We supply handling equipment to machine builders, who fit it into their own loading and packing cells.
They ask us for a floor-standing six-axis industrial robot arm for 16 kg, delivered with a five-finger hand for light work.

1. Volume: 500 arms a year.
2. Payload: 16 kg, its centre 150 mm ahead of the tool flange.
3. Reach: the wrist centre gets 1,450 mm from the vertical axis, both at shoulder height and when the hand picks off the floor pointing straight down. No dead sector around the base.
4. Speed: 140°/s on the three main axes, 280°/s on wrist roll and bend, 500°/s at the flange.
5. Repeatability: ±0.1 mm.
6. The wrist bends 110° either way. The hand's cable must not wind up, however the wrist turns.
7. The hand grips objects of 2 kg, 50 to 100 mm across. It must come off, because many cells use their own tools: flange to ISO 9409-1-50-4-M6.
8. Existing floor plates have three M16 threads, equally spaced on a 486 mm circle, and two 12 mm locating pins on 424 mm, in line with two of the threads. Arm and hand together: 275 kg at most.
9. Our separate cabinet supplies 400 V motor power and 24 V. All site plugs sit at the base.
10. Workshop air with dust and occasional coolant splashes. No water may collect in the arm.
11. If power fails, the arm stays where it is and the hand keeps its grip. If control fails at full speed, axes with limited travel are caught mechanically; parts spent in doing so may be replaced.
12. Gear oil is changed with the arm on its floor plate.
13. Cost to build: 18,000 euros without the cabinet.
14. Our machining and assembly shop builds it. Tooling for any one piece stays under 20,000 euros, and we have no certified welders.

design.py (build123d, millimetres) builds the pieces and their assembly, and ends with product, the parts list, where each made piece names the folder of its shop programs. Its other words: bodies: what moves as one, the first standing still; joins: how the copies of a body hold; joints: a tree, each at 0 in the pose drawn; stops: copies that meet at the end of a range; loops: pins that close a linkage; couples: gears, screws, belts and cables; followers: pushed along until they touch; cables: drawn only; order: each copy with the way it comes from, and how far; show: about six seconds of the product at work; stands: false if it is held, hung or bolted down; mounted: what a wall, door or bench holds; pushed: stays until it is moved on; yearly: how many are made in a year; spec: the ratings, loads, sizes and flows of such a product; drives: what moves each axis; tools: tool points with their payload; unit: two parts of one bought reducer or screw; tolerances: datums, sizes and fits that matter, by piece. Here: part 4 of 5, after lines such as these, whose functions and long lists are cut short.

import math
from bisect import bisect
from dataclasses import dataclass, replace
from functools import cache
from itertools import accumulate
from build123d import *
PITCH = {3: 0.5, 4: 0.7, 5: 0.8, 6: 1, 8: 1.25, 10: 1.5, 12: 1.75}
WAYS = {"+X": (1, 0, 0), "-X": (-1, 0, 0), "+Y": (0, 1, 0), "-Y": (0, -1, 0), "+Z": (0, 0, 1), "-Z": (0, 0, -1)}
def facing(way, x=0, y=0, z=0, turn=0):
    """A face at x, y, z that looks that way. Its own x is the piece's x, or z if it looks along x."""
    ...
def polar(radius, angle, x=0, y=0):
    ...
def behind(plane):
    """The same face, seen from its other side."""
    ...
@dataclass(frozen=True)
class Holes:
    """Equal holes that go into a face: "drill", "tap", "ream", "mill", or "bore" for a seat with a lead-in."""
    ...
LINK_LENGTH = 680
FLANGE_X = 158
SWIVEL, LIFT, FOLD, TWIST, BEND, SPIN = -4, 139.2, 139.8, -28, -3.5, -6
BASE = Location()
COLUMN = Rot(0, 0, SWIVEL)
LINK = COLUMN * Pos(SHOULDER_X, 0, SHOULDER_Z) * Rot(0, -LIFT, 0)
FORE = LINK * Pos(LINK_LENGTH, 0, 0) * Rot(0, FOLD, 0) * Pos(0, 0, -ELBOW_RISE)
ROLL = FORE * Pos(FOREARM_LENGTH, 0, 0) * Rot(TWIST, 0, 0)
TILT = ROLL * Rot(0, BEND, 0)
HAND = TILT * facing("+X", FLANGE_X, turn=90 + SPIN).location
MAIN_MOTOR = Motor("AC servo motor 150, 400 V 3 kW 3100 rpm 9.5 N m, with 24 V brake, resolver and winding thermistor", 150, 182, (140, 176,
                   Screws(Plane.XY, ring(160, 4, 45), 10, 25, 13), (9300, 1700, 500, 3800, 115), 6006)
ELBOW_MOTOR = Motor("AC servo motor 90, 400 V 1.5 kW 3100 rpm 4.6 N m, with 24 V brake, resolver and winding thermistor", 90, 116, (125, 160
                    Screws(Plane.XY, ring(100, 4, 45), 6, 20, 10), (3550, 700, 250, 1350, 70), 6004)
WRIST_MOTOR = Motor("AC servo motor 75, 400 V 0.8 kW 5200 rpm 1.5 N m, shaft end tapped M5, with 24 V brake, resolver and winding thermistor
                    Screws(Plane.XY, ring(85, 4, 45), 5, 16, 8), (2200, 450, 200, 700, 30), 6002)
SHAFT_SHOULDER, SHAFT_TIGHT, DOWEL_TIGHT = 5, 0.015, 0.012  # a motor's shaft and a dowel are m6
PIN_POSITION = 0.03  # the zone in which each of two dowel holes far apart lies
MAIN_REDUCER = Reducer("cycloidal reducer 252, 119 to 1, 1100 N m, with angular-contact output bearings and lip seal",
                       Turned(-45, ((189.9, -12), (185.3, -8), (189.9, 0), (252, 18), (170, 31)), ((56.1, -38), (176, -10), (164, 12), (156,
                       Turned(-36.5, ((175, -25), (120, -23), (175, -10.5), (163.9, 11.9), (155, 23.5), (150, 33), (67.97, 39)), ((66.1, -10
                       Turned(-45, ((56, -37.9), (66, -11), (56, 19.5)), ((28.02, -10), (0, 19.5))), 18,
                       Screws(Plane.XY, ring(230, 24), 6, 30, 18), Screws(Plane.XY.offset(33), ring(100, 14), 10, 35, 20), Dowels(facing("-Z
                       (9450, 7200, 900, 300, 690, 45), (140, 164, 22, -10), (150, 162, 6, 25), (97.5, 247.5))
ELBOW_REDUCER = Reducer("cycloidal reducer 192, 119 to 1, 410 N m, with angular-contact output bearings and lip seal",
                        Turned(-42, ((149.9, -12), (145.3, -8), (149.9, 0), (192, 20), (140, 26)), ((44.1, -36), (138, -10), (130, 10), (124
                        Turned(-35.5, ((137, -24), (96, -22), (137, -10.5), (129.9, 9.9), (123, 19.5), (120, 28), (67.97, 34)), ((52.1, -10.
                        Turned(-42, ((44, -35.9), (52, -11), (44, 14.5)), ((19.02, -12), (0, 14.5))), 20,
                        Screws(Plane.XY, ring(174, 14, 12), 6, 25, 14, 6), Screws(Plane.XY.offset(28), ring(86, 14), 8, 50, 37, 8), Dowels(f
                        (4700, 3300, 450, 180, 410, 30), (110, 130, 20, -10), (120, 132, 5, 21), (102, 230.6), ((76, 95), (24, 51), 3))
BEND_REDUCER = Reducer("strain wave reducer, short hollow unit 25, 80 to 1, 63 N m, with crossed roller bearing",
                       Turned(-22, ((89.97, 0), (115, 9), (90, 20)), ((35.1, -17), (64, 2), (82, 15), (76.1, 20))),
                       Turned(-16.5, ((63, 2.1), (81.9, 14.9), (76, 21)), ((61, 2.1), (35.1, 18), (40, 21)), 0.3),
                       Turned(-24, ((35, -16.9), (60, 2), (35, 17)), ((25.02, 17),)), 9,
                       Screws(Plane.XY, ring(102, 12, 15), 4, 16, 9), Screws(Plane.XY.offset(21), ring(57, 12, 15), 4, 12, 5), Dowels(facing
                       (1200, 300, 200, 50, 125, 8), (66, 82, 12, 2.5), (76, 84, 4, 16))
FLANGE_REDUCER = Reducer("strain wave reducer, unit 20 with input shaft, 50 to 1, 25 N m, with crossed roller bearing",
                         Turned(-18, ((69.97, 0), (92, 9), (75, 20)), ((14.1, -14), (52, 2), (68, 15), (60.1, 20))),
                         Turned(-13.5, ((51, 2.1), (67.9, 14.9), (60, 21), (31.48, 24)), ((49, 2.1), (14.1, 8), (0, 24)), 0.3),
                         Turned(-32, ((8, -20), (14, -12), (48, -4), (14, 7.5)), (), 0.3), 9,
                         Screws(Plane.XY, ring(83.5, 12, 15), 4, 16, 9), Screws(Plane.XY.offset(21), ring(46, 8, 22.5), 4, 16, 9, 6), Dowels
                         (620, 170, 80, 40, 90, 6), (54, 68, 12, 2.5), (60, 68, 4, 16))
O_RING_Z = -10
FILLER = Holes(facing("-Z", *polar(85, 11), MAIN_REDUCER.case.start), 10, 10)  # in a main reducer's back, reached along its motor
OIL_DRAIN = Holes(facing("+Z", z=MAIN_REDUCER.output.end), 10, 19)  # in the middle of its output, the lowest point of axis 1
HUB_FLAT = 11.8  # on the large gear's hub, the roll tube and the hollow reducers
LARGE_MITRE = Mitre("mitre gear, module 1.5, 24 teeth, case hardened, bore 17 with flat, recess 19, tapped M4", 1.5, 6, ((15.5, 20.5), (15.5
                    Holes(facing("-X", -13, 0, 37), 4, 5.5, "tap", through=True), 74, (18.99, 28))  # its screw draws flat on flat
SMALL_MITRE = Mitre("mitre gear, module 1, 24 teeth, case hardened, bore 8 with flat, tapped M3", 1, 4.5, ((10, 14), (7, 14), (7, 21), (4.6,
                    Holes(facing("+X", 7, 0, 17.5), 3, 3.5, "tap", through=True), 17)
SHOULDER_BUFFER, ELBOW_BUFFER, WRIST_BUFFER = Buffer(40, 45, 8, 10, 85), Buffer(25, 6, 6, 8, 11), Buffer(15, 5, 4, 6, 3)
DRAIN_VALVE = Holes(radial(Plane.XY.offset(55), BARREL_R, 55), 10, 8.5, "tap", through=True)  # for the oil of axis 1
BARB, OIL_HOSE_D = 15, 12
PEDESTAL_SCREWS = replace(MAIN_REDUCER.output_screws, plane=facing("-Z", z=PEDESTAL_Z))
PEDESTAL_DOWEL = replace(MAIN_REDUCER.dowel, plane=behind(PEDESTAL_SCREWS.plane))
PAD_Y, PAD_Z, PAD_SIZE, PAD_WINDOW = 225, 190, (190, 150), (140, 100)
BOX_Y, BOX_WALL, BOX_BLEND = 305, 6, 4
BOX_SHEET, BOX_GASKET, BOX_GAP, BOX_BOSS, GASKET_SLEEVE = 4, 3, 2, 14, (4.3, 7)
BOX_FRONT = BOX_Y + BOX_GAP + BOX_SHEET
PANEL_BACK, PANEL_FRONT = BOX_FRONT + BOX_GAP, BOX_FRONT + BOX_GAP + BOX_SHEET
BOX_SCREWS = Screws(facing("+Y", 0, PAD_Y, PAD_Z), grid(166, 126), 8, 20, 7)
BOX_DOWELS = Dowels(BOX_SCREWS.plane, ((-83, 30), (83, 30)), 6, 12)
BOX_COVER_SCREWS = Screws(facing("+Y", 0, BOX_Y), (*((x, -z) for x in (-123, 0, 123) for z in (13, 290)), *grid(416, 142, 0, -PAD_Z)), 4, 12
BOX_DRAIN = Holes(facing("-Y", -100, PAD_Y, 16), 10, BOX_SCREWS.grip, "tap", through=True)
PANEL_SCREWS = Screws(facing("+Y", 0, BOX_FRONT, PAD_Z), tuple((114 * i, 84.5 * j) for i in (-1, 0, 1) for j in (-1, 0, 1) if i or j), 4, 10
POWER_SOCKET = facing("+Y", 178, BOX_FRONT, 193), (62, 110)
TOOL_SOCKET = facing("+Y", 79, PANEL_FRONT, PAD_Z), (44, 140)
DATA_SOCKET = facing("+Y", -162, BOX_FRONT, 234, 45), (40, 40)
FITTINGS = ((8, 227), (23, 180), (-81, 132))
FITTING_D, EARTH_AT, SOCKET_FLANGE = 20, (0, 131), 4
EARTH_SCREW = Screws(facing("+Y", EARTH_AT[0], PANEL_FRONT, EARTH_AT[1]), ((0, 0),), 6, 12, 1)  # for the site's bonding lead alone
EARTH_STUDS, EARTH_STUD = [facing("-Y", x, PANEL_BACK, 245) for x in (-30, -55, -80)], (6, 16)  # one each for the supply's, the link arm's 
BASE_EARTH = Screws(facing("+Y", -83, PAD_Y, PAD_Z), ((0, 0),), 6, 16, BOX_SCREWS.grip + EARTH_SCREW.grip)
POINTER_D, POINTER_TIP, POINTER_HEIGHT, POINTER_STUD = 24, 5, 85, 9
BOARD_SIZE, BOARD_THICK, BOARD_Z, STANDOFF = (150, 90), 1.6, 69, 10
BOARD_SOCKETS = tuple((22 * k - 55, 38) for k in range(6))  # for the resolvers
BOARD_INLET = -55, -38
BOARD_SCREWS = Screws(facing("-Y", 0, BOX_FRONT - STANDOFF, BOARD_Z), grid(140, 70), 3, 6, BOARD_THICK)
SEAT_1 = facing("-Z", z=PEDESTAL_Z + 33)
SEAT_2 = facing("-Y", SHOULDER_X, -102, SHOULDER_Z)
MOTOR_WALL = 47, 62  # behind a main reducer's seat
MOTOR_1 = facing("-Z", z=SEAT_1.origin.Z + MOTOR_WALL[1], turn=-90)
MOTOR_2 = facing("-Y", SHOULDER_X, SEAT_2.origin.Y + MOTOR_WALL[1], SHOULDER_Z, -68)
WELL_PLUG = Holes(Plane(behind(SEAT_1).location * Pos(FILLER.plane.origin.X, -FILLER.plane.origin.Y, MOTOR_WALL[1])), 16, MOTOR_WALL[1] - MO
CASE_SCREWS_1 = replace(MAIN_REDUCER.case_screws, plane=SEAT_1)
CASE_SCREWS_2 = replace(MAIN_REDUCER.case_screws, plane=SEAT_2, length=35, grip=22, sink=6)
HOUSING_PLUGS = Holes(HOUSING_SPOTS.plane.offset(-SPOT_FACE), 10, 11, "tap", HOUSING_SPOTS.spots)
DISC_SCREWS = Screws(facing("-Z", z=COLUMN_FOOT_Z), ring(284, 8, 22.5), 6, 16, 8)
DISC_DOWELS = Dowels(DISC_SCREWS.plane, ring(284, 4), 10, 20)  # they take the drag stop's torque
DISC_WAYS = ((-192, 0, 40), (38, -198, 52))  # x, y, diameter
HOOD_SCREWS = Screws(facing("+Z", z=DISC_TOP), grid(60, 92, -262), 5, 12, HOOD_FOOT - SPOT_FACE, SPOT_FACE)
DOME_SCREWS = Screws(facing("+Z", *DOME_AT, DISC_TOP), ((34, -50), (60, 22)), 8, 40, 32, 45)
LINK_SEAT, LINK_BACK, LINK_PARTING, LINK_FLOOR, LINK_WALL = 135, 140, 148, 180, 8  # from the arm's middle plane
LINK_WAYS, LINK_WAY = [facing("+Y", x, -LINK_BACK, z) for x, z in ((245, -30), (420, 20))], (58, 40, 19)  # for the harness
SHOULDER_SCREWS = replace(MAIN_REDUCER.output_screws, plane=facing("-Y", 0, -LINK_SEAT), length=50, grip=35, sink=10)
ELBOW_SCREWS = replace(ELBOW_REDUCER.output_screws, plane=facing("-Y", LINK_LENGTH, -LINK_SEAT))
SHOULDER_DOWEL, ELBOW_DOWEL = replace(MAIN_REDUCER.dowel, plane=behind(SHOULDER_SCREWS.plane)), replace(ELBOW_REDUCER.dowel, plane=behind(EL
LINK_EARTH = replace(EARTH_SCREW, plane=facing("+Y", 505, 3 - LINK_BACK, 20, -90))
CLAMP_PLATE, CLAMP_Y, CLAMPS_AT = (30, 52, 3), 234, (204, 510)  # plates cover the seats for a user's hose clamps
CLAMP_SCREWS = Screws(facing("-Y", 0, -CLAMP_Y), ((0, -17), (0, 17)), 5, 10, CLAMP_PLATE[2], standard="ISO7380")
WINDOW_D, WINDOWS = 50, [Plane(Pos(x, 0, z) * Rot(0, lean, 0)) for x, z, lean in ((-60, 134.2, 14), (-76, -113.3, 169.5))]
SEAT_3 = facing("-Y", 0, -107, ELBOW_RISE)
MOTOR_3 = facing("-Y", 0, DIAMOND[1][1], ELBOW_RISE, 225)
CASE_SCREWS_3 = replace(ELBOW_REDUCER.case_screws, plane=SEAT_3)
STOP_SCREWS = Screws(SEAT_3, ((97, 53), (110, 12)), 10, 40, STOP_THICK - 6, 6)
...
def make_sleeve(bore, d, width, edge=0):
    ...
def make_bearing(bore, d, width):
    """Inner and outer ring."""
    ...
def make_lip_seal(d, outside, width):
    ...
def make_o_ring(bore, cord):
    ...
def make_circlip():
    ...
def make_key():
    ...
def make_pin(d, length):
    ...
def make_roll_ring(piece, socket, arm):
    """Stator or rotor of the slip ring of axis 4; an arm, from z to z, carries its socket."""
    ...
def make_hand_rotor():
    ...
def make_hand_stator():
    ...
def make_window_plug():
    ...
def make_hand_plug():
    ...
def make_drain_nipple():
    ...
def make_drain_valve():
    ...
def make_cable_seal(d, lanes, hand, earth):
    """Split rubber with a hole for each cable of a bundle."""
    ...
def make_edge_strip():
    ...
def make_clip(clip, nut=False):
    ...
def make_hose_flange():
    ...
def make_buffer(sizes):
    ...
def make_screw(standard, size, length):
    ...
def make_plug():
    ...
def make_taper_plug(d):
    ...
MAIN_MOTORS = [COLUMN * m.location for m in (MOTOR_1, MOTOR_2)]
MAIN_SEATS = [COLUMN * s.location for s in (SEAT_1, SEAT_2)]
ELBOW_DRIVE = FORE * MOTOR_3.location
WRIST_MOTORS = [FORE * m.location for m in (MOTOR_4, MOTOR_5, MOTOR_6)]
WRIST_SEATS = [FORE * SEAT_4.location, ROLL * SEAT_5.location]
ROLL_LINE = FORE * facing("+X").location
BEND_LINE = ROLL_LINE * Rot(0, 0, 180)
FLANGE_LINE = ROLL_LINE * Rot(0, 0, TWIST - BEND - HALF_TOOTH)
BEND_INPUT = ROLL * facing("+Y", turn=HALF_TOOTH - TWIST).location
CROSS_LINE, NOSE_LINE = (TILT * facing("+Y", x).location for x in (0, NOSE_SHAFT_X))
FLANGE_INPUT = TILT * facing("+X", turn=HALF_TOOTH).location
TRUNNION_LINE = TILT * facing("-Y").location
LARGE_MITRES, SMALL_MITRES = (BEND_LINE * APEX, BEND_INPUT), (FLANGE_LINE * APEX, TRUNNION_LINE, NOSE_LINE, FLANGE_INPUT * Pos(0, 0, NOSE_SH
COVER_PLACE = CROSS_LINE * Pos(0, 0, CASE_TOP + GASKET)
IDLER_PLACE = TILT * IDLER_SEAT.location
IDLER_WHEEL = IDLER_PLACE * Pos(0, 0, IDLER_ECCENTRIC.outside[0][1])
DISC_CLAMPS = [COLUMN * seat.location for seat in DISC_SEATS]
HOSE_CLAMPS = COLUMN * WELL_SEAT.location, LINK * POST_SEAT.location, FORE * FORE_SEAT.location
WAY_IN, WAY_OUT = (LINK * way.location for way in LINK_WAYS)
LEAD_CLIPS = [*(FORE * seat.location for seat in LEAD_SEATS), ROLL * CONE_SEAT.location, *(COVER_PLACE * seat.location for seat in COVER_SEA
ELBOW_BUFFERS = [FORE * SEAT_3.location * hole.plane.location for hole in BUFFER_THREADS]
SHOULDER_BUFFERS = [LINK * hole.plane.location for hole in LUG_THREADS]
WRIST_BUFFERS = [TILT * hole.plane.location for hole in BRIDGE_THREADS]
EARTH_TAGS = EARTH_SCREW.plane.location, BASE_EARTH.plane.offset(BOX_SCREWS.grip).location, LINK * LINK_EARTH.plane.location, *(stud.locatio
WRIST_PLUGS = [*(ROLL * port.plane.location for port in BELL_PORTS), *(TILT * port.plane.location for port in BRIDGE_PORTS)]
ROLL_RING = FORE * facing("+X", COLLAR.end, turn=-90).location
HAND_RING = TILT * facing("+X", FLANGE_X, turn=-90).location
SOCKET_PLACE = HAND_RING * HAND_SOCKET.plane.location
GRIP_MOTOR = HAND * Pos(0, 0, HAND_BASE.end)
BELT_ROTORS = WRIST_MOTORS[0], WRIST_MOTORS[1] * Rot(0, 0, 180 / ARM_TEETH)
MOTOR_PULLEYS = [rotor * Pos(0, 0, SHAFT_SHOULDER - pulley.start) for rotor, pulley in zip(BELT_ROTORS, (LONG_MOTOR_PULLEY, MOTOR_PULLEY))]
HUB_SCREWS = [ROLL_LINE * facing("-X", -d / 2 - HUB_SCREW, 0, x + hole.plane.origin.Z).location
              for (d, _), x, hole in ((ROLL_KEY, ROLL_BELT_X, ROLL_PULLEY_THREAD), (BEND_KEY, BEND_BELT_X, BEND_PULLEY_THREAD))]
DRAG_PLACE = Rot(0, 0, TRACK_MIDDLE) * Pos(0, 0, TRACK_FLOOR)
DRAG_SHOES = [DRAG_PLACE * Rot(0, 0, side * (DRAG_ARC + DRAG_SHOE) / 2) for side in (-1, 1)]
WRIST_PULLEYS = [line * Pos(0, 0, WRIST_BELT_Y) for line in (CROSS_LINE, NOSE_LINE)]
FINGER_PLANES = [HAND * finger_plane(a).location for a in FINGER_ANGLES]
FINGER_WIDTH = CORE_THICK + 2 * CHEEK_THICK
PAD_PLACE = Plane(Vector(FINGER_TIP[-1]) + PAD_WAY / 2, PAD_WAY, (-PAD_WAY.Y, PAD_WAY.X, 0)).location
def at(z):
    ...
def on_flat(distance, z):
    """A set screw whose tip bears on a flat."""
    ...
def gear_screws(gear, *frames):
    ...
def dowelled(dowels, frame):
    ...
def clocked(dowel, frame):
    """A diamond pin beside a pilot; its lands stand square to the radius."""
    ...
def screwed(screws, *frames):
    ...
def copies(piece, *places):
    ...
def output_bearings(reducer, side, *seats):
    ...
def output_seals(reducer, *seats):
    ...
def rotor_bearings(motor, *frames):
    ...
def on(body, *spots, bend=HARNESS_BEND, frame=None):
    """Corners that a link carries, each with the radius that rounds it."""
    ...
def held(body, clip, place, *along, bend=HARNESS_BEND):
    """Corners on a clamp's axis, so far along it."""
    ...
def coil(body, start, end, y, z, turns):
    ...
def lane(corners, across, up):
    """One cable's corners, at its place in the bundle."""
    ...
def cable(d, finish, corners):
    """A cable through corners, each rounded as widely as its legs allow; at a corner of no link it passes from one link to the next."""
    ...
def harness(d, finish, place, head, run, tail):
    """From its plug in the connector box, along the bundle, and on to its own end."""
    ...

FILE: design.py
def drive_cables(k, run, body, seat, motor, tail):
    """A motor's power and brake cable, and its resolver cable."""
    d, *places = LANES[k]
    socket = Plane(seat.location * motor_socket(motor).location)
    tails = [on(body, *(Vector(p) + socket.x_dir * side for p in (*tail(socket), socket.offset(2).origin))) for side in (-SIGNAL_D / 2, d / 2)]
    if body == "forearm":
        tails = [up_the_arm(TO_FOREARM, place, end) for place, end in zip(ARM_LANES[k - 2][1:], tails)]
    plug, pad = POWER_SOCKET[0].origin, BOARD_SCREWS.plane.from_local_coords((*BOARD_SOCKETS[k], BOARD_THICK))
    (across, up), (over, _) = places
    return [harness(d, "orange rubber", places[0], on("base", (plug.X + across, plug.Y + 12, PAD_Z + up), (plug.X, 276, PAD_Z), (0, 276, PAD_Z)), run, tails[0]),
            harness(SIGNAL_D, "orange rubber", places[1], on("base", pad, (pad.X - over, 258, pad.Z), (0, 268, 145), (0, 274, PAD_Z)), run, tails[1])]


def up_the_arm(run, place, tail):
    return [*lane([*run, tail[0]], *place), *tail]


LOW_RUN, HIGH_RUN = ([(*polar(r, a), z) for a in angles] for r, z, angles in (LOOP_LOW, LOOP_HIGH))
BASE_LOOP = [*on("base", *LOW_RUN[1:], LOOP_TURN[0], bend=HOSE_BEND), *on("column", LOOP_TURN[1], *HIGH_RUN[:HOOD_CORNER], bend=HOSE_BEND)]
SHOULDER_BOW = [*held("column", HOSE_CLIP, HOSE_CLAMPS[0], 275, bend=HOSE_BEND), *on(None, (462, SHOULDER_HOSE_Y, -15), bend=HOSE_BEND, frame=LINK),
                *on("link arm", (0, 0, LINK_BACK + SHOULDER_HOSE_Y), bend=HOSE_BEND, frame=WAY_IN)]
ELBOW_BOW = [*held("link arm", HOSE_CLIP, HOSE_CLAMPS[1], -138, bend=HOSE_BEND), *on("link arm", (545, HOSE_Y, -121), bend=HOSE_BEND),
             *on(None, (578, HOSE_Y, 173), bend=HOSE_BEND, frame=LINK), *held("forearm", HOSE_CLIP, HOSE_CLAMPS[2], -175, bend=HOSE_BEND)]
WELL_FOOT, OVER_THE_TOP, FAN = (116, -8, 440), (-50, 80, 151), (-135, 80, 125)
TO_TURNTABLE = [*on("base", (0, 215, PAD_Z), (0, 175, PAD_Z), LOW_RUN[0]), *BASE_LOOP]
TO_HOOD = [*TO_TURNTABLE, *on("column", HIGH_RUN[HOOD_CORNER])]
TO_WELL = [*TO_TURNTABLE, *on("column", *HIGH_RUN[HOOD_CORNER:], (*DISC_WAYS[1][:2], LOOP_HIGH[1] - 1.5), (*DISC_WAYS[1][:2], WELL_FOOT[2]), WELL_FOOT)]
TO_LINK = [*on("column", WELL_FOOT, Vector(WELL_FOOT) + (0, 52, 0)), *held("column", HOSE_CLIP, HOSE_CLAMPS[0], -50), *SHOULDER_BOW,
           *on("link arm", *(way.offset(-46).origin for way in LINK_WAYS))]
TO_FOREARM = [*TO_LINK, *on("link arm", LINK_WAYS[1].offset(28).origin, (385, HOSE_Y, 72)), *held("link arm", HOSE_CLIP, HOSE_CLAMPS[1], 60, bend=25),
              *ELBOW_BOW, *held("forearm", HOSE_CLIP, HOSE_CLAMPS[2], 66), *on("forearm", OVER_THE_TOP)]
HAND_LEAD = [*on("forearm", FAN), *(corner for place, ends in zip(LEAD_CLIPS, ((-40, 120), (-25, 25), (-25, 20))) for corner in held("forearm", LEAD_CLIP, place, *ends)),
             *on("forearm", (*ROLL_INLET[:2], -100), ROLL_INLET, frame=ROLL_RING)]
WRIST_LEAD = [*on("wrist", ROLL_OUTLET, frame=ROLL_RING * Rot(0, 0, TWIST)), *held("wrist", LEAD_CLIP, LEAD_CLIPS[3], 26), *coil("wrist", -128, -88, 130, 45, 6),
              *held("fork", LEAD_CLIP, LEAD_CLIPS[4], -30), *held("fork", LEAD_CLIP, LEAD_CLIPS[5], 76),
              *on("fork", *((-x, 0, PLUG_ARM[1]) for x in (43, PLUG_ARM[0])), frame=SOCKET_PLACE)]


def sleeve_place(run, corner):
    """The bundle's own axes where a run passes through a grommet."""
    k = min(range(len(run) - 1), key=lambda i: (corner[1] - run[i][1]).get_angle(run[i + 1][1] - corner[1]))
    middle, beside, above = (lane([*run[:k + 1], corner, run[k + 1]], *shift)[-1][1] for shift in ((0, 0), (1, 0), (0, 1)))
    return Plane(middle, beside - middle, (above - middle).cross(beside - middle)).location


LOOP_SLEEVES = [sleeve_place(TO_WELL, *held(None, LOOP_CLIP, place, GROMMET_WIDTH / 2)) for place in (DECK_SEAT.location, *DISC_CLAMPS)]
HOSE_SLEEVES = [*(sleeve_place(TO_FOREARM, *held(None, HOSE_CLIP, place, side * GROMMET_WIDTH / 2)) for place, side in zip(HOSE_CLAMPS, (-1, 1, 1))),
                sleeve_place(TO_FOREARM, *on("link arm", (0, 0, GROMMET_WIDTH / 2), frame=WAY_IN))]

if __name__ == "__main__":
    inner, outer = ({number: make_bearing(*sizes)[k] for number, sizes in BEARINGS.items()} for k in (0, 1))
    set_screw = make_screw("ISO4026", 4, SET_SCREW)
    assembly = Compound(children=[
        BASE * make_base(),  # Base-1
        *copies(make_drag_stop(), *DRAG_SHOES),  # Drag stop
        DRAG_PLACE * make_swivel_buffer(),  # Swivel buffer-1
        DRAIN_VALVE.plane.location * make_drain_valve(),  # Drain valve-1
        *dowelled(BOX_DOWELS, BASE),  # Box dowel
        BASE * make_connector_box(),  # Connector box-1
        *screwed(BOX_SCREWS, BASE),  # Box screw
        BOX_DRAIN.plane.location * make_breather(),  # Box drain-1
        facing("-Y", y=BOX_Y + (BOX_GAP + BOX_GASKET) / 2).location * make_box_gasket(),  # Box gasket-1
        *copies(make_sleeve(*GASKET_SLEEVE, BOX_GAP), *(place for screws in (BOX_COVER_SCREWS, PANEL_SCREWS) for place in replace(screws, grip=0).places(BASE))),  # Gasket sleeve
        facing("-Y", y=BOX_FRONT).location * make_box_cover(),  # Box cover-1
        *screwed(BOX_COVER_SCREWS, BASE),  # Box cover screw
        PANEL_SCREWS.plane.location * at((BOX_GAP - BOX_GASKET) / 2) * make_panel_gasket(),  # Panel gasket-1
        facing("-Y", y=PANEL_FRONT).location * make_connector_plate(),  # Connector plate-1
        *screwed(PANEL_SCREWS, BASE),  # Panel screw
        POWER_SOCKET[0].location * make_connector(POWER_SOCKET, 75),  # Motor connector-1
        TOOL_SOCKET[0].location * make_connector(TOOL_SOCKET, 70),  # Tool connector-1
        DATA_SOCKET[0].location * make_connector(DATA_SOCKET, 50),  # Data connector-1
        *[s for socket in (POWER_SOCKET, TOOL_SOCKET, DATA_SOCKET) for s in screwed(socket_screws(socket), BASE)],  # Connector screw
        *copies(make_fitting(), *(facing("+Y", x, PANEL_FRONT, z).location for x, z in FITTINGS)),  # Blanking plug
        *copies(make_nut(FITTING_D, 24, 4), *(facing("-Y", x, PANEL_BACK, z).location for x, z in FITTINGS)),  # Plug nut
        *copies(make_earth_tag(), *EARTH_TAGS),  # Earth tag
        *copies(make_pin(*EARTH_STUD), *(stud.location * at(-BOX_SHEET) for stud in EARTH_STUDS)),  # Earth stud
        *copies(make_lock_nut(), *(stud.location * at(EARTH_SCREW.grip) for stud in EARTH_STUDS)),  # Earth nut
        *screwed(EARTH_SCREW, BASE),  # Earth screw
        *screwed(BASE_EARTH, BASE),  # Base earth screw
        *screwed(LINK_EARTH, LINK),  # Link earth screw
        *copies(make_sleeve(3, STANDOFF_HOLES.d, STANDOFF), *(facing("-Y", x, BOX_FRONT, z).location for x, z in STANDOFF_HOLES.spots)),  # Board standoff
        BOARD_SCREWS.plane.location * make_resolver_board(),  # Resolver board-1
        *screwed(BOARD_SCREWS, BASE),  # Board screw
        POINTER_THREAD.plane.location * make_zero_pointer(),  # Zero pointer-1

        COLUMN * make_column(),  # Column-1
        COLUMN * make_turntable_cover(),  # Turntable cover-1
        *screwed(DISC_SCREWS, COLUMN),  # Turntable screw
        *dowelled(DISC_DOWELS, COLUMN),  # Turntable dowel
        DECK_SEAT.location * make_clip(LOOP_CLIP),  # Deck clamp-1
        *copies(make_clip(LOOP_CLIP, nut=True), *DISC_CLAMPS),  # Harness clamp
        *copies(make_clip(HOSE_CLIP), *HOSE_CLAMPS),  # Hose clamp
        WAY_IN * make_hose_flange(),  # Hose flange-1
        *screwed(HOSE_FLANGE_SCREWS, LINK),  # Hose flange screw
        *copies(make_clip(LEAD_CLIP), *LEAD_CLIPS),  # Cable clip
        *copies(make_cable_seal(LOOP_CLIP.bore, LANES, HAND_LANE, EARTH_LANE), *LOOP_SLEEVES),  # Split grommet
        behind(BOX_WAY.plane.offset(2)).location * make_cable_seal(BOX_WAY.d, LANES, HAND_LANE, EARTH_LANE),  # Box grommet-1
        *copies(make_cable_seal(HOSE_CLIP.bore, ARM_LANES, ARM_HAND_LANE, ARM_EARTH_LANE), *HOSE_SLEEVES),  # Harness grommet
        *screwed(LOOP_CLIP.screws, DECK_SEAT.location),  # Deck clamp screw
        *screwed(DISC_CLIP_SCREW, *DISC_CLAMPS),  # Turntable clamp screw
        *screwed(HOSE_CLIP.screws, *HOSE_CLAMPS),  # Hose clamp screw
        *screwed(LEAD_CLIP.screws, *LEAD_CLIPS),  # Cable clip screw
        COLUMN * make_cable_hood(),  # Cable hood-1
        *screwed(HOOD_SCREWS, COLUMN),  # Hood screw
        COLUMN * DOME_SCREWS.plane.location * make_dome(),  # Dome-1
        *screwed(DOME_SCREWS, COLUMN),  # Dome screw
        *copies(make_reducer_case(MAIN_REDUCER), *MAIN_SEATS),  # Main reducer case
        *output_bearings(MAIN_REDUCER, 0, *MAIN_SEATS),  # Main output bearing inner
        *output_bearings(MAIN_REDUCER, 1, *MAIN_SEATS),  # Main output bearing outer
        *output_seals(MAIN_REDUCER, *MAIN_SEATS),  # Main lip seal
        *copies(make_reducer_output(MAIN_REDUCER), SEAT_1.location, LINK * facing("-Y", 0, SEAT_2.origin.Y).location),  # Main reducer output
        *copies(make_main_reducer_input(), *(m * at(MOTOR_WALL[1]) for m in MAIN_MOTORS)),  # Main eccentric shaft
        *copies(make_o_ring(185, 3), *(seat * at(O_RING_Z) for seat in MAIN_SEATS)),  # Main O-ring
        *copies(make_plug(), *(seat * port.location for seat in MAIN_SEATS for port in oil_ports(MAIN_REDUCER))),  # Main oil plug
        *copies(make_plug(), *(seat * FILLER.plane.location for seat in MAIN_SEATS)),  # Filler plug
        COLUMN * WELL_PLUG.plane.location * make_taper_plug(WELL_PLUG.d),  # Well plug-1
        SEAT_1.location * OIL_DRAIN.plane.location * make_drain_nipple(),  # Drain nipple-1
        MAIN_SEATS[1] * OIL_DRAIN.plane.location * make_plug(),  # Drain plug-1
        *copies(make_plug(), *(COLUMN * HOUSING_PLUGS.plane.location * Pos(*spot) for spot in HOUSING_PLUGS.spots)),  # Housing plug
        *screwed(CASE_SCREWS_1, COLUMN),  # Swivel case screw
        *screwed(PEDESTAL_SCREWS, BASE),  # Pedestal screw
        clocked(PEDESTAL_DOWEL, BASE),  # Pedestal dowel-1
        MAIN_SEATS[1] * at(MAIN_REDUCER.flange) * make_shoulder_ring(),  # Shoulder ring-1
        *screwed(CASE_SCREWS_2, COLUMN),  # Shoulder case screw
        *copies(make_motor_stator(MAIN_MOTOR), *MAIN_MOTORS),  # Main motor stator
        *copies(make_motor_brake(MAIN_MOTOR), *MAIN_MOTORS),  # Main motor brake
        *copies(make_motor_resolver(MAIN_MOTOR), *MAIN_MOTORS),  # Main motor resolver
        *copies(make_motor_rotor(MAIN_MOTOR), *MAIN_MOTORS),  # Main motor rotor
        *rotor_bearings(MAIN_MOTOR, *MAIN_MOTORS),  # Main motor bearing
        *screwed(MAIN_MOTOR.screws, *(m * Rot(180, 0, 0) for m in MAIN_MOTORS)),  # Main motor screw

        LINK * make_link_arm(),  # Link arm-1
        *copies(make_buffer(SHOULDER_BUFFER), *SHOULDER_BUFFERS),  # Shoulder buffer
        *screwed(SHOULDER_SCREWS, LINK),  # Shoulder screw
        *screwed(ELBOW_SCREWS, LINK),  # Elbow screw
        clocked(SHOULDER_DOWEL, LINK),  # Shoulder dowel-1
        clocked(ELBOW_DOWEL, LINK),  # Elbow dowel-1
        *copies(make_hub_cap(), *(LINK * facing("-Y", x, -LINK_FLOOR).location for x in (0, LINK_LENGTH))),  # Hub cap
        *copies(make_clamp_plate(), *(LINK * facing("-Y", x, -CLAMP_Y).location for x in CLAMPS_AT)),  # Link plate
        *screwed(CLAMP_SCREWS, *(LINK * Pos(x, 0, 0) for x in CLAMPS_AT)),  # Link plate screw
        WAY_OUT * make_edge_strip(),  # Grommet strip-1

        FORE * make_forearm(),  # Forearm-1
        FORE * SEAT_3.location * make_reducer_case(ELBOW_REDUCER),  # Elbow reducer case-1
        *output_bearings(ELBOW_REDUCER, 0, FORE * SEAT_3.location),  # Elbow output bearing inner
        *output_bearings(ELBOW_REDUCER, 1, FORE * SEAT_3.location),  # Elbow output bearing outer
        *output_seals(ELBOW_REDUCER, FORE * SEAT_3.location),  # Elbow lip seal
        LINK * facing("-Y", LINK_LENGTH, SEAT_3.origin.Y).location * make_reducer_output(ELBOW_REDUCER),  # Elbow reducer output-1
        ELBOW_DRIVE * at(MOTOR_3.origin.Y - SEAT_3.origin.Y) * make_hollow_input(ELBOW_REDUCER, ELBOW_SHAFT_FLAT[0]),  # Elbow eccentric shaft-1
        FORE * SEAT_3.location * at(O_RING_Z) * make_o_ring(145, 3),  # Elbow O-ring-1
        *copies(make_plug(), *(FORE * SEAT_3.location * port.location for port in oil_ports(ELBOW_REDUCER))),  # Elbow oil plug
        *screwed(CASE_SCREWS_3, FORE),  # Elbow case screw
        ELBOW_DRIVE * make_motor_stator(ELBOW_MOTOR),  # Elbow motor stator-1
        ELBOW_DRIVE * make_motor_brake(ELBOW_MOTOR),  # Elbow motor brake-1
        ELBOW_DRIVE * make_motor_resolver(ELBOW_MOTOR),  # Elbow motor resolver-1
        ELBOW_DRIVE * make_motor_rotor(ELBOW_MOTOR),  # Elbow motor rotor-1
        *rotor_bearings(ELBOW_MOTOR, ELBOW_DRIVE),  # Elbow motor bearing
        *screwed(ELBOW_MOTOR.screws, ELBOW_DRIVE * Rot(180, 0, 0)),  # Elbow motor screw
        ELBOW_DRIVE * make_elbow_shaft(),  # Elbow shaft-1
        FORE * SEAT_3.location * make_stop_bracket(),  # Stop bracket-1
        *screwed(STOP_SCREWS, FORE),  # Stop screw
        *dowelled(STOP_DOWEL, FORE),  # Stop dowel
        *copies(make_buffer(ELBOW_BUFFER), *ELBOW_BUFFERS),  # Buffer
        *copies(make_window_plug(), *(FORE * window.location for window in WINDOWS)),  # Window plug
        FORE * ACCESS_THREAD.plane.location * make_plug(),  # Access plug-1
        FORE * make_motor_plate(),  # Motor plate-1
        *screwed(PLATE_SCREWS, FORE),  # Motor plate screw
        *dowelled(PLATE_DOWELS, FORE),  # Motor plate dowel
        *copies(make_motor_stator(WRIST_MOTOR), *WRIST_MOTORS),  # Wrist motor stator
        *copies(make_motor_brake(WRIST_MOTOR), *WRIST_MOTORS),  # Wrist motor brake
        *copies(make_motor_resolver(WRIST_MOTOR), *WRIST_MOTORS),  # Wrist motor resolver
        *copies(make_motor_rotor(WRIST_MOTOR), *BELT_ROTORS, FLANGE_LINE * at(PLATE_BACK)),  # Wrist motor rotor
        *rotor_bearings(WRIST_MOTOR, *WRIST_MOTORS),  # Wrist motor bearing
        *screwed(WRIST_MOTOR.screws, *(m * Rot(180, 0, 0) for m in WRIST_MOTORS)),  # Wrist motor screw
        *copies(make_nut(*MOTOR_NUT), *(m * Pos(*spot, SLIDE_WEB) for m in WRIST_MOTORS[:2] for spot in WRIST_MOTOR.screws.spots)),  # Wrist motor nut
        MOTOR_PULLEYS[0] * make_motor_pulley(LONG_MOTOR_PULLEY),  # Long motor pulley-1
        MOTOR_PULLEYS[1] * make_motor_pulley(MOTOR_PULLEY),  # Motor pulley-1
        *screwed(PULLEY_SCREW, *BELT_ROTORS),  # Motor pulley screw
        BEND_LINE * at(ROLL_BELT_X + 1) * make_belt(-MOTOR_4.origin.Z, ARM_TEETH),  # Roll belt-1
        ROLL_LINE * at(BEND_BELT_X + 1) * make_belt(MOTOR_5.origin.Z, ARM_TEETH),  # Bend belt-1
        ROLL_LINE * at(ROLL_BELT_X) * make_roll_pulley(),  # Roll pulley-1
        ROLL_LINE * at(BEND_BELT_X) * make_bend_pulley(),  # Bend pulley-1
        *copies(make_key(), *(ROLL_LINE * facing("+X", d / 2 - KEY_SUNK, 0, z).location for d, z in (ROLL_KEY, BEND_KEY))),  # Key
        *copies(make_screw("ISO4026", HUB_SCREW, HUB_SCREW), *HUB_SCREWS),  # Hub screw
        BEND_LINE * at(BEND_BELT_X - 1) * make_circlip(),  # Circlip-1
        ROLL_LINE * make_roll_tube(),  # Roll tube-1
        BEND_LINE * make_bend_tube(),  # Bend tube-1
        ROLL_LINE * make_rear_bend_tube(),  # Rear bend tube-1
        FLANGE_LINE * make_flange_shaft(),  # Flange shaft-1
        FLANGE_LINE * make_coupling(),  # Coupling-1
        ROLL_LINE * at(ROLL_BEARING) * inner[6805],  # Roll bearing inner-1
        ROLL_LINE * at(ROLL_BEARING) * outer[6805],  # Roll bearing outer-1
        *[BEND_LINE * at(z) * inner[6803] for z in BEND_BEARINGS],  # Bend bearing inner
        *[BEND_LINE * at(z) * outer[6803] for z in BEND_BEARINGS],  # Bend bearing outer
        *copies(make_sleeve(*NEEDLE_BEARING, 0.3), *(BEND_LINE * at(z) for z in NEEDLE_BEARINGS)),  # Needle bearing
        FLANGE_LINE * at(GEAR_BEARING) * inner[698],  # Gear bearing inner-1
        BEND_LINE * at(GEAR_BEARING) * outer[698],  # Gear bearing outer-1
        BEND_LINE * at(BEND_TUBE.end - TUBE_SEAL[2]) * make_lip_seal(*TUBE_SEAL),  # Tube seal-1
        ROLL_LINE * make_collar(),  # Collar-1
        *screwed(COLLAR_SCREWS, FORE),  # Collar screw
        *copies(make_reducer_case(BEND_REDUCER), *WRIST_SEATS),  # Wrist reducer case
        *output_bearings(BEND_REDUCER, 0, *WRIST_SEATS),  # Wrist output bearing inner
        *output_bearings(BEND_REDUCER, 1, *WRIST_SEATS),  # Wrist output bearing outer
        *output_seals(BEND_REDUCER, *WRIST_SEATS),  # Wrist lip seal
        *copies(make_reducer_output(BEND_REDUCER), FORE * Rot(TWIST, 0, 0) * SEAT_4.location, TILT * SEAT_5.location),  # Wrist reducer output
        *copies(make_hollow_input(BEND_REDUCER, HUB_FLAT), FORE * SEAT_4.location, BEND_INPUT * at(SEAT_5.origin.Y)),  # Wrist wave generator
        *screwed(CASE_SCREWS_4, FORE),  # Roll case screw

        ROLL_RING * make_roll_ring(ROLL_STATOR, ROLL_INLET, (0.5, 4.5)),  # Roll slip ring stator-1

        ROLL_RING * Rot(0, 0, TWIST) * make_roll_ring(ROLL_ROTOR, ROLL_OUTLET, (6.5, 8.5)),  # Roll slip ring rotor-1
        ROLL * facing("+X").location * make_roll_flange(),  # Roll flange-1
        *screwed(ROLL_SCREWS, ROLL),  # Roll flange screw
        clocked(ROLL_DOWEL, ROLL),  # Roll dowel-1
        ROLL * facing("+X").location * make_quill(),  # Quill-1
        ROLL * facing("+X", QUILL_GROOVE).location * make_o_ring(*QUILL_O_RING),  # Quill O-ring-1
        ROLL * facing("+X", QUILL.inside[0][1]).location * make_lip_seal(*QUILL_SEAL),  # Quill seal-1
        ROLL * make_wrist_body(),  # Wrist body-1
        *copies(make_taper_plug(BELL_PORTS[0].d), *WRIST_PLUGS),  # Wrist oil plug
        *screwed(WRIST_SCREWS, ROLL),  # Wrist screw
        *dowelled(WRIST_DOWEL, ROLL),  # Wrist dowel
        *screwed(CASE_SCREWS_5, ROLL),  # Bend case screw
        *copies(make_mitre(LARGE_MITRE), *LARGE_MITRES),  # Large mitre gear
        *gear_screws(LARGE_MITRE, LARGE_MITRES[0]),  # Large gear screw
        *copies(make_mitre(SMALL_MITRE), *SMALL_MITRES),  # Small mitre gear
        *gear_screws(SMALL_MITRE, *SMALL_MITRES),  # Small gear screw
        CROSS_LINE * make_cross_shaft(),  # Cross shaft-1
        CROSS_LINE * at(CROSS_SHAFT.start) * inner[696],  # Foot bearing inner-1
        CROSS_LINE * at(CROSS_SHAFT.start) * outer[696],  # Foot bearing outer-1
        CROSS_LINE * at(CROSS_BEARING) * inner[6800],  # Cross bearing inner-1
        CROSS_LINE * at(CROSS_BEARING) * outer[6800],  # Cross bearing outer-1
        TRUNNION_LINE * at(TRUNNION_BEARING) * inner[6805],  # Trunnion bearing inner-1
        TRUNNION_LINE * at(TRUNNION_BEARING) * outer[6805],  # Trunnion bearing outer-1
        CROSS_LINE * at(BELL[0][1]) * make_lip_seal(*BEARINGS[6805]),  # Trunnion seal-1

        TILT * make_tilt_housing(),  # Tilt housing-1
        *copies(make_buffer(WRIST_BUFFER), *WRIST_BUFFERS),  # Wrist buffer
        TRUNNION_LINE * make_trunnion(),  # Trunnion-1
        *screwed(TRUNNION_SCREWS, TILT),  # Trunnion screw
        TILT * make_belt_case(),  # Belt case-1
        *copies(make_lip_seal(*CASE_SEAL), *(line * at(CASE_SEAL_Y + CASE_SEAL[2]) * Rot(180, 0, 0) for line in (CROSS_LINE, NOSE_LINE))),  # Case seal
        *screwed(BEND_SCREWS, TILT),  # Bend screw
        clocked(BEND_DOWEL, TILT),  # Bend dowel-1
        *screwed(BRIDGE_SCREWS, TILT),  # Bridge screw
        *dowelled(BRIDGE_DOWELS, TILT),  # Bridge dowel
        NOSE_LINE * make_nose_shaft(),  # Nose shaft-1
        NOSE_LINE * at(NOSE_BEARINGS[0]) * inner[6000],  # Nose bearing inner-1
        NOSE_LINE * at(NOSE_BEARINGS[0]) * outer[6000],  # Nose bearing outer-1
        NOSE_LINE * at(NOSE_BEARINGS[1]) * inner[6200],  # Locating bearing inner-1
        NOSE_LINE * at(NOSE_BEARINGS[1]) * outer[6200],  # Locating bearing outer-1
        *copies(make_wrist_pulley(), *WRIST_PULLEYS),  # Wrist pulley
        *copies(make_pulley_rim(), *WRIST_PULLEYS),  # Pulley rim
        *[p * on_flat(SHAFT_FLAT, WRIST_PULLEY_SCREW) * set_screw for p in WRIST_PULLEYS],  # Wrist pulley screw
        WRIST_PULLEYS[0] * at(1) * make_belt(NOSE_SHAFT_X, WRIST_TEETH, IDLER_AT),  # Flange belt-1
        IDLER_PLACE * make_idler_eccentric(),  # Idler eccentric-1
        IDLER_WHEEL * inner[IDLER_BEARING],  # Idler bearing inner-1
        IDLER_WHEEL * outer[IDLER_BEARING],  # Idler bearing outer-1
        *screwed(IDLER_SCREW, IDLER_PLACE),  # Idler screw
        CROSS_LINE * at(CASE_TOP) * make_cover_gasket(),  # Cover gasket-1
        COVER_PLACE * make_belt_cover(),  # Belt cover-1
        COVER_PLACE * COVER_PLUG.plane.location * make_plug(),  # Cover plug-1
        *screwed(COVER_SCREWS, TILT),  # Belt cover screw
        TILT * SEAT_6.location * make_reducer_case(FLANGE_REDUCER),  # Flange reducer case-1
        *output_bearings(FLANGE_REDUCER, 0, TILT * SEAT_6.location),  # Flange output bearing inner
        *output_bearings(FLANGE_REDUCER, 1, TILT * SEAT_6.location),  # Flange output bearing outer
        *output_seals(FLANGE_REDUCER, TILT * SEAT_6.location),  # Flange lip seal
        HAND * at(SEAT_6.origin.X - FLANGE_X) * make_reducer_output(FLANGE_REDUCER),  # Flange reducer output-1
        FLANGE_INPUT * at(SEAT_6.origin.X) * flatted_shaft(FLANGE_REDUCER.shaft, [(SMALL_MITRE.flat, -32, -20.5)]),  # Flange wave generator-1
        *screwed(CASE_SCREWS_6, TILT),  # Nose screw
        HAND * make_tool_flange(),  # Tool flange-1
        *screwed(FLANGE_SCREWS, HAND),  # Tool flange screw
        clocked(FLANGE_DOWEL, HAND),  # Flange dowel-1

        HAND * Pos(*TOOL_DOWEL[0], -DOWEL_SUNK) * make_pin(6, DOWEL_LENGTH),  # Tool dowel-1
        HAND * make_adapter(),  # Adapter-1
        *screwed(TOOL_SCREWS, HAND),  # Adapter screw
        HAND * make_hand_rotor(),  # Hand slip ring rotor-1
        HAND_RING * make_hand_stator(),  # Hand slip ring stator-1
        TILT * STAY_PIN.plane.location * at(-STAY_PIN.depth) * make_pin(STAY_PIN.d + DOWEL_TIGHT, STAY_LENGTH),  # Stay pin-1
        SOCKET_PLACE * make_hand_plug(),  # Hand plug-1
        *dowelled(SPACER_DOWEL, HAND),  # Spacer dowel
        *dowelled(HAND_DOWELS, HAND),  # Hand dowel
        HAND * make_hand_spacer(),  # Hand spacer-1
        HAND * make_hand_base(),  # Hand base-1
        *screwed(HAND_SCREWS, HAND),  # Hand screw
        *copies(make_sleeve(3.2, 6, 5), *replace(DRIVER_SCREWS, grip=0).places(HAND)),  # Driver spacer
        HAND * DRIVER_SCREWS.plane.location * at(5) * make_driver_board(),  # Driver board-1
        *screwed(DRIVER_SCREWS, HAND),  # Driver screw
        HAND * make_palm(),  # Palm-1
        *screwed(PALM_SCREWS, HAND),  # Palm screw
        *dowelled(PALM_DOWELS, HAND),  # Palm dowel
        GRIP_MOTOR * make_stepper(),  # Grip motor-1
        GRIP_MOTOR * make_lead_screw(),  # Lead screw-1
        GRIP_MOTOR * at(-STEPPER_LENGTH - REAR_SHAFT[1] - GRIP_MAGNET[1]) * make_pin(*GRIP_MAGNET),  # Sensor magnet-1
        GRIP_MOTOR * END_SCREW.plane.location * make_sleeve(*STOP_WASHER),  # Stop washer-1
        *screwed(END_SCREW, GRIP_MOTOR),  # End screw
        HAND * NUT_SCREWS.plane.location * make_lead_nut(),  # Lead nut-1
        *screwed(STEPPER_SCREWS, HAND),  # Grip motor screw
        HAND * make_spider(),  # Spider-1
        *screwed(NUT_SCREWS, HAND),  # Spider screw
        *copies(make_finger_cheek(), *(f * at(z) for f in FINGER_PLANES for z in (-FINGER_WIDTH / 2, CORE_THICK / 2))),  # Finger cheek
        *copies(make_finger_core(), *(f * at(-CORE_THICK / 2) for f in FINGER_PLANES)),  # Finger core
        *copies(make_finger_pad(), *(f * PAD_PLACE for f in FINGER_PLANES)),  # Finger pad
        *copies(make_finger_link(), *(f * at(-LINK_THICK / 2) for f in FINGER_PLANES)),  # Finger link
        *copies(make_pin(PIN_D, FINGER_WIDTH), *(f * Pos(*spot, -FINGER_WIDTH / 2) for f in FINGER_PLANES for spot in (*FINGER_PINS, CRANK_PIN))),  # Finger pin
        *copies(make_pin(PIN_D, FINGER_WIDTH), *(f * Pos(*PIVOT, -FINGER_WIDTH / 2) for f in FINGER_PLANES)),  # Pivot pin
        *copies(make_pin(PIN_D, SPIDER_ARM[1]), *(f * Pos(*SPIDER_PIN, -SPIDER_ARM[1] / 2) for f in FINGER_PLANES)),  # Spider pin
    ])


# ---------------------------------------------------------------- product

ORANGE, MOTOR_GREY, HOSE, BLUE = "#ff8a14 paint", "#8b8b86 paint", "#ff8a14 plastic", "#5b93ad anodised aluminium"
CASTING, ALLOY, STEEL, SHEET, RUBBER = "aluminium A356", "aluminium 6061-T6", "steel C45", "mild steel S235", "rubber NBR"  # the castings are A356-T6
ROLL_SLIP_RING = "sealed pancake slip ring 92 x 127 x 9, 4 ways, 30 V 2 A, with its own bearing and two keyed sockets"
HAND_SLIP_RING = "sealed thin-section slip ring 70 x 88 x 23, 4 ways, 30 V 2 A, with its own bearing, socket M8, and lead with keyed plug"
STEPPER = "lead screw stepper motor 17 x 34, Tr8 x 2, 45 long, end tapped M4, with rear shaft, 1 A, 0.26 N m"
SCREWED = {
    "Box screw": (BOX_SCREWS, 1), "Box cover screw": (BOX_COVER_SCREWS, 1), "Panel screw": (PANEL_SCREWS, 1), "Connector screw": (socket_screws(POWER_SOCKET), 3),
    "Earth screw": (EARTH_SCREW, 1), "Board screw": (BOARD_SCREWS, 1), "Turntable screw": (DISC_SCREWS, 1), "Hood screw": (HOOD_SCREWS, 1), "Dome screw": (DOME_SCREWS, 1),
    "Swivel case screw": (CASE_SCREWS_1, 1), "Pedestal screw": (PEDESTAL_SCREWS, 1), "Shoulder case screw": (CASE_SCREWS_2, 1), "Main motor screw": (MAIN_MOTOR.screws, 2),
    "Shoulder screw": (SHOULDER_SCREWS, 1), "Elbow screw": (ELBOW_SCREWS, 1), "Link plate screw": (CLAMP_SCREWS, 2), "Elbow case screw": (CASE_SCREWS_3, 1),
    "Elbow motor screw": (ELBOW_MOTOR.screws, 1), "Stop screw": (STOP_SCREWS, 1), "Motor plate screw": (PLATE_SCREWS, 1), "Wrist motor screw": (WRIST_MOTOR.screws, 3),
    "Collar screw": (COLLAR_SCREWS, 1), "Roll case screw": (CASE_SCREWS_4, 1), "Roll flange screw": (ROLL_SCREWS, 1), "Wrist screw": (WRIST_SCREWS, 1),
    "Bend case screw": (CASE_SCREWS_5, 1), "Trunnion screw": (TRUNNION_SCREWS, 1), "Bend screw": (BEND_SCREWS, 1), "Bridge screw": (BRIDGE_SCREWS, 1),
    "Belt cover screw": (COVER_SCREWS, 1), "Nose screw": (CASE_SCREWS_6, 1), "Tool flange screw": (FLANGE_SCREWS, 1), "Adapter screw": (TOOL_SCREWS, 1),
    "Deck clamp screw": (LOOP_CLIP.screws, 1), "Turntable clamp screw": (DISC_CLIP_SCREW, 2), "Hose clamp screw": (HOSE_CLIP.screws, 3), "Hose flange screw": (HOSE_FLANGE_SCREWS, 1), "Cable clip screw": (LEAD_CLIP.screws, 6),
    "Base earth screw": (BASE_EARTH, 1), "Link earth screw": (LINK_EARTH, 1), "Idler screw": (IDLER_SCREW, 1), "End screw": (END_SCREW, 1), "Motor pulley screw": (PULLEY_SCREW, 2),
    "Hand screw": (HAND_SCREWS, 1), "Driver screw": (DRIVER_SCREWS, 1), "Palm screw": (PALM_SCREWS, 1), "Grip motor screw": (STEPPER_SCREWS, 1), "Spider screw": (NUT_SCREWS, 1),
}
DIAMOND_PINS = "Pedestal dowel", "Shoulder dowel", "Elbow dowel", "Roll dowel", "Bend dowel", "Flange dowel"
DOWELLED = {  # with the piece that they are driven into
    "Box dowel": (BOX_DOWELS, "Base-1"), "Turntable dowel": (DISC_DOWELS, "Column-1"), "Pedestal dowel": (PEDESTAL_DOWEL, "Base-1"),
    "Shoulder dowel": (SHOULDER_DOWEL, "Link arm-1"), "Elbow dowel": (ELBOW_DOWEL, "Link arm-1"), "Stop dowel": (STOP_DOWEL, "Forearm-1"),
    "Motor plate dowel": (PLATE_DOWELS, "Forearm-1"), "Roll dowel": (ROLL_DOWEL, "Roll flange-1"), "Wrist dowel": (WRIST_DOWEL, "Roll flange-1"),
    "Bend dowel": (BEND_DOWEL, "Belt case-1"), "Flange dowel": (FLANGE_DOWEL, "Tool flange-1"), "Spacer dowel": (SPACER_DOWEL, "Adapter-1"),
    "Hand dowel": (HAND_DOWELS, "Hand spacer-1"), "Palm dowel": (PALM_DOWELS, "Hand base-1"), "Bridge dowel": (BRIDGE_DOWELS, "Tilt housing-1"),
}


def made(material, finish, *names, **more):
    return {name: {"folder": name.lower().replace(" ", "_"), "material": material, "finish": finish, **more} for name in names}


def bought(name, material, finish, grams, **more):
    return {"bought": name, "material": material, "finish": finish, "grams": grams, **more}


def located(holes):
    """Dowel holes that are reamed in one set-up and held to a close position."""
    return {"features": [{"at": list(holes.plane.from_local_coords((x, y, -holes.d / 2))), "d": holes.d, "position": PIN_POSITION} for x, y in holes.spots]}


def thread(male, d, pitch, start, end):
    return [{"male": male, "d": d, "pitch": pitch, "from": [0, 0, start], "to": [0, 0, end]}]


def threads(*patterns):
    return [{"male": False, "d": h.d, "pitch": h.fine or PITCH[h.d], "from": list(h.plane.from_local_coords((x, y, 0))), "to": list(h.plane.from_local_coords((x, y, -h.depth)))}
            for h in patterns for x, y in h.spots]


def motor_pieces(name, motor):
    parts = (("stator", "laminated steel", MOTOR_GREY), ("brake", "steel", MOTOR_GREY), ("resolver", "aluminium", MOTOR_GREY),
             ("rotor", "steel", "bright steel"), ("bearing", "bearing steel", "bright steel"))
    pieces = {f"{name} motor {part}": bought(motor.name, material, finish, grams) for (part, material, finish), grams in zip(parts, motor.grams)}
    if motor is WRIST_MOTOR:
        pieces[f"{name} motor rotor"]["threads"] = threads(PULLEY_SCREW.tapped())
    return pieces


def reducer_pieces(name, shaft, reducer, finish=ORANGE):
    case, output, inside, inner, outer, seal = reducer.grams
    main = reducer is MAIN_REDUCER
    return {f"{name} reducer case": bought(reducer.name, "alloy steel", finish, case, threads=threads(*(Holes(port, 10, 10) for port in oil_ports(reducer)), *[FILLER] * main)),
            f"{name} reducer output": bought(reducer.name, "bearing steel", "bright steel", output, threads=threads(reducer.output_screws.tapped(), *[OIL_DRAIN] * main)),
            f"{name} {shaft}": bought(reducer.name, "alloy steel", "bright steel", inside),
            f"{name} output bearing inner": bought(reducer.name, "bearing steel", "bright steel", inner),
            f"{name} output bearing outer": bought(reducer.name, "bearing steel", "bright steel", outer),
            f"{name} lip seal": bought(reducer.name, "rubber", "black rubber", seal)}


def each(name, count=0):
    """All copies of a piece."""
    count = count or (len(DOWELLED[name][0].spots) if name in DOWELLED else len(SCREWED[name][0].spots) * SCREWED[name][1])
    return [f"{name}-{k + 1}" for k in range(count)]


def nth(k, *names):
    return [f"{name}-{k}" for name in names]


def housing(name, k):
    return nth(k, *(f"{name} motor {part}" for part in ("stator", "brake", "resolver"))) + each(f"{name} motor bearing", 2 * k)[-2:]


def gear_case(name, k):
    return nth(k, f"{name} reducer case", f"{name} output bearing outer", f"{name} lip seal")


def gear_output(name, k):
    return nth(k, f"{name} reducer output", f"{name} output bearing inner")


def point(frame, x=0, y=0, z=0):
    return list((frame * Pos(x, y, z)).position)


def heading(frame, way):
    return list((frame * Pos(*WAYS.get(way, way))).position - frame.position)


def joint(name, on, moves, frame, way="+Z", span=None, kind="hinge"):
    return {"name": name, "type": kind, "on": on, "moves": moves, "at": point(frame), "axis": heading(frame, way), **({"range": span} if span else {})}


def spindle(name, on, frame):
    return joint(name, on, name, frame)


def put(names, frame, way, travel):
    return {"put": [names] if isinstance(names, str) else names, "from": heading(frame, way), "travel": travel}


def led(name, frame, *moves):
    return {"put": [name], "path": [heading(frame, move) for move in moves]}


def fasten(name, frame, way=None, which=slice(None)):
    screws = SCREWED[name][0]
    return put(each(name)[which], frame if way else frame * screws.plane.location, way or "+Z", screws.length + screws.sink + 2)


def pin(name, frame):
    dowels = DOWELLED[name][0]
    return put(each(name), frame * dowels.plane.location, "+Z", dowels.length)


def clamped(k, clamp, place, grommet, sleeve):
    """A clamp goes round the harness, with its split grommet, and on its seat."""
    return group(f"{clamp} {k}", grommet, put(f"{clamp}-{k}", sleeve, "+Z", 45)), put(f"@{clamp} {k}", place, "+Z", 15)


def hose_end(k):
    return nth(k, "Hose clamp", "Harness grommet") + each("Hose clamp screw", 2 * k)[-2:]


def hose_clamp(k):
    place = HOSE_CLAMPS[k - 1]
    return *clamped(k, "Hose clamp", place, f"Harness grommet-{k}", HOSE_SLEEVES[k - 1]), put(hose_end(k)[2:], place, "+Z", 12)


def group(name, first, *steps):
    return {"group": name, "steps": [{"put": [first] if isinstance(first, str) else first}, *steps]}


def bearing(name, k=1):
    return nth(k, f"{name} bearing inner", f"{name} bearing outer")


def unit(name, shaft, k):
    return [*gear_case(name, k), *gear_output(name, k), f"{name} {shaft}-{k}"]


def servo(name, k):
    return housing(name, k) + [f"{name} motor rotor-{k}"]


def filled(name, k, reducer, seat):
    """A cycloidal reducer with its O-ring and oil plugs."""
    plugs = [put(f"{name} oil plug-{2 * k - 1 + i}", seat * port.location, "+Z", 15) for i, port in enumerate(oil_ports(reducer))]
    plugs += [put(f"Filler plug-{k}", seat, "-Z", 15)] * (reducer is MAIN_REDUCER)
    return group(f"{name} gear {k}", unit(name, "eccentric shaft", k), put(f"{name} O-ring-{k}", seat, "-Z", 45), *plugs), put(f"@{name} gear {k}", seat, "+Z", 70)


def geared(k, way="-Z"):
    """A small mitre gear goes on its shaft, and its set screw on the flat."""
    return put(f"Small mitre gear-{k}", SMALL_MITRES[k - 1], way, 22), put(f"Small gear screw-{k}", SMALL_MITRES[k - 1], "+X", 6)


def finger_steps(k, frame):
    pins = [f"Finger pin-{3 * k - i}" for i in range(3)]
    return [group(f"finger {k}", f"Finger cheek-{2 * k - 1}", put(pins, frame, "+Z", 16), put(nth(k, "Finger core", "Finger link"), frame, "+Z", 16),
                  put(f"Finger cheek-{2 * k}", frame, "+Z", 6), put(f"Finger pad-{k}", frame * PAD_PLACE, "+Z", 5)),
            put(f"@finger {k}", frame, (1, 1, 0), 40), put(nth(k, "Pivot pin", "Spider pin"), frame, "+Z", 15)]


def four(k):
    return slice(4 * k - 4, 4 * k)


MITRES = {"Large": LARGE_MITRE, "Small": SMALL_MITRE}
HANDS = list(enumerate(FINGER_PLANES, 1))
CLIPPED = "Cable clip", "Cable clip screw"
SLEEVES = each("Gasket sleeve", len(BOX_COVER_SCREWS.spots + PANEL_SCREWS.spots))
SWIVEL_NOW = 90 + SWIVEL  # axis 1 is at zero with the connector box behind it

# Supply, all from the cabinet, which holds the fuses, the six servo drivers with their overload trips, the brake outputs and the two-channel stop that cuts them:
#   400 V three-phase, Motor connector: motors 1 and 2, 7 A (peak 20 A) on 4 x 1.5 mm2; motor 3, 3.5 A (10 A) on 4 x 1; motors 4 to 6, 2 A (6 A) on 4 x 0.5
#   24 V 4 A, Motor connector: the six brakes, each on a pair in its motor's cable
#   24 V 0.3 A, Data connector: the resolver board, which excites the six resolvers (3 V, 8 kHz, ratio 0.5) and reads them and the winding sensors, each on its own cable
#   24 V 1.5 A and RS-485, Tool connector: through the two slip rings to the driver board, which feeds the grip motor with 1 A and reads its angle
#   earth: from the Motor connector to a stud on the connector plate; from a second and a third stud to a tag and screw on the link arm and on the base; and a core in each motor's cable
CABLES = [
    *drive_cables(0, TO_HOOD, "column", MOTOR_1, MAIN_MOTOR, lambda s: [(*DISC_WAYS[0][:2], s.origin.Z)]),
    *drive_cables(1, TO_WELL, "column", MOTOR_2, MAIN_MOTOR, lambda s: [s.offset(85).origin]),
    *[lead for k, seat, motor, way in ((2, MOTOR_3, ELBOW_MOTOR, []), (3, MOTOR_4, WRIST_MOTOR, [FAN]), (4, MOTOR_5, WRIST_MOTOR, []), (5, MOTOR_6, WRIST_MOTOR, [FAN]))
      for lead in drive_cables(k, TO_WELL, "forearm", seat, motor, lambda s: [*way, s.offset(50).origin])],
    harness(SIGNAL_D, "orange rubber", HAND_LANE, on("base", TOOL_SOCKET[0].offset(12).origin, (TOOL_SOCKET[0].origin.X + 6, 285, PAD_Z), (0, 285, PAD_Z)), TO_WELL,
            up_the_arm(TO_FOREARM, ARM_HAND_LANE, HAND_LEAD)),
    cable(SIGNAL_D, "orange rubber", WRIST_LEAD),
    cable(3.5, "black rubber", on("hand", LEAD_WAY.plane.origin, *((*DRIVER_INLET, z) for z in (LEAD_WAY.plane.origin.Z, DRIVER_FACE)))),
    cable(3.5, "black rubber", on("hand", (-STEPPER_SIDE / 2, 0, 60), *((DRIVER_FLAT - 3, 0, z) for z in (60, 25)), *((*DRIVER_OUTLET, z) for z in (25, DRIVER_FACE)))),
    cable(6, "green rubber", on("base", DATA_SOCKET[0].offset(12).origin, DATA_SOCKET[0].offset(-55).origin, *(BOARD_SCREWS.plane.from_local_coords((*BOARD_INLET, z)) for z in (45, BOARD_THICK)))),
    cable(EARTH_D, "yellow rubber", on("base", *(POWER_SOCKET[0].from_local_coords((0, -35, z)) for z in (12, -25)), *(EARTH_STUDS[0].from_local_coords((0, -20, z)) for z in (25, 1)))),
    cable(EARTH_D, "yellow rubber", [*on("base", (0, -20, 1), (0, -20, 25), frame=EARTH_TAGS[5]), *on("base", (0, -20, 25), (0, -20, 1), frame=EARTH_TAGS[1])]),
    harness(EARTH_D, "yellow rubber", EARTH_LANE, on("base", *(EARTH_STUDS[1].from_local_coords((0, -20, z)) for z in (1, 35)), (0, 278, PAD_Z)), TO_WELL,
            up_the_arm(TO_LINK, ARM_EARTH_LANE, [*on("link arm", (18, 0, 30), frame=WAY_OUT), *on("link arm", (0, -20, 27), (0, -20, 1), frame=EARTH_TAGS[2])])),
    # the protective hoses over axes 1, 2 and 3, each from clamp to clamp
    cable(LOOP_CLIP.bore, HOSE, [*held("base", LOOP_CLIP, DECK_SEAT.location, 0), *BASE_LOOP, *held("column", LOOP_CLIP, DISC_CLAMPS[0], 0)]),
    cable(HOSE_CLIP.bore, HOSE, [*held("column", HOSE_CLIP, HOSE_CLAMPS[0], 0), *SHOULDER_BOW, *on("link arm", (0, 0, GROMMET_WIDTH), frame=WAY_IN)]),
    cable(HOSE_CLIP.bore, HOSE, [*held("link arm", HOSE_CLIP, HOSE_CLAMPS[1], 0), *ELBOW_BOW, *held("forearm", HOSE_CLIP, HOSE_CLAMPS[2], 0)]),
    # the oil's way from the reducer of axis 1 to the drain valve
    cable(OIL_HOSE_D, "black rubber", on("base", SEAT_1.offset(MAIN_REDUCER.output.end + 5 + BARB).origin, (0, 0, DRAIN_VALVE.plane.origin.Z), DRAIN_VALVE.plane.offset(-8 - BARB).origin, bend=HOSE_BEND)),
]

product = {
    "name": "Six-axis industrial robot arm, 16 kg, with five-finger hand",
    "yearly": 500,
    "pieces": {
        **made("ductile iron", ORANGE, "Base"),
        **made(CASTING, ORANGE, "Column", threads=threads(WELL_PLUG)),
        **made(CASTING, ORANGE, "Turntable cover", "Cable hood", "Dome", "Link arm", "Forearm"),
        **made(CASTING, ORANGE, "Wrist body", threads=threads(*BELL_PORTS)),
        **made(CASTING, ORANGE, "Tilt housing", threads=threads(*BRIDGE_PORTS)),
        **made(CASTING, ORANGE, "Belt cover"),
        **made(CASTING, ORANGE, "Connector box", threads=threads(POINTER_THREAD)),
        **made(ALLOY, ORANGE, "Shoulder ring", "Hub cap", "Motor plate", "Collar", "Roll flange", "Belt case"),
        **made(SHEET, ORANGE, "Box cover", "Link plate", "Stop bracket"),
        **made(SHEET, "zinc steel", "Connector plate"),
        **made(STEEL, ORANGE, "Trunnion", "Tool flange"),
        **made(STEEL, "blackened steel", "Elbow shaft", "Roll tube", "Bend tube", "Rear bend tube", "Cross shaft", "Nose shaft", "Idler eccentric"),
        **made(STEEL, "blackened steel", "Motor pulley", "Long motor pulley", "Roll pulley", "Bend pulley"),
        **made("hardened shaft steel", "bright steel", "Flange shaft"),
        **made(ALLOY, "aluminium", "Wrist pulley", "Pulley rim", "Quill"),
        **made(ALLOY, "aluminium", "Zero pointer", threads=thread(True, 6, 1, -2, -POINTER_STUD)),
        **made(ALLOY, BLUE, "Adapter"),
        **made(ALLOY, "#2f5f68 anodised aluminium", "Hand spacer"),
        **made(ALLOY, "white paint", "Hand base", "Palm", "Finger core"),
        **made(ALLOY, "black anodised aluminium", "Spider"),
        **made(SHEET, "blackened steel", "Finger cheek", "Finger link", "Drag stop"),
        **made("foam", "black rubber", "Box gasket", "Panel gasket"),
        **made(RUBBER, "black rubber", "Cover gasket", "Finger pad"),
        **made("FR4", "green plastic", "Resolver board", "Driver board"),
        **made("rubber", "black rubber", "Swivel buffer"),  # polyurethane rubber, 95 Shore A
        **motor_pieces("Main", MAIN_MOTOR), **motor_pieces("Elbow", ELBOW_MOTOR), **motor_pieces("Wrist", WRIST_MOTOR),
        **reducer_pieces("Main", "eccentric shaft", MAIN_REDUCER), **reducer_pieces("Elbow", "eccentric shaft", ELBOW_REDUCER),
        **reducer_pieces("Wrist", "wave generator", BEND_REDUCER), **reducer_pieces("Flange", "wave generator", FLANGE_REDUCER),
        "Grip motor": bought(STEPPER, "laminated steel", "black paint", 170, threads=threads(STEPPER_SCREWS.tapped(Plane.XY))),
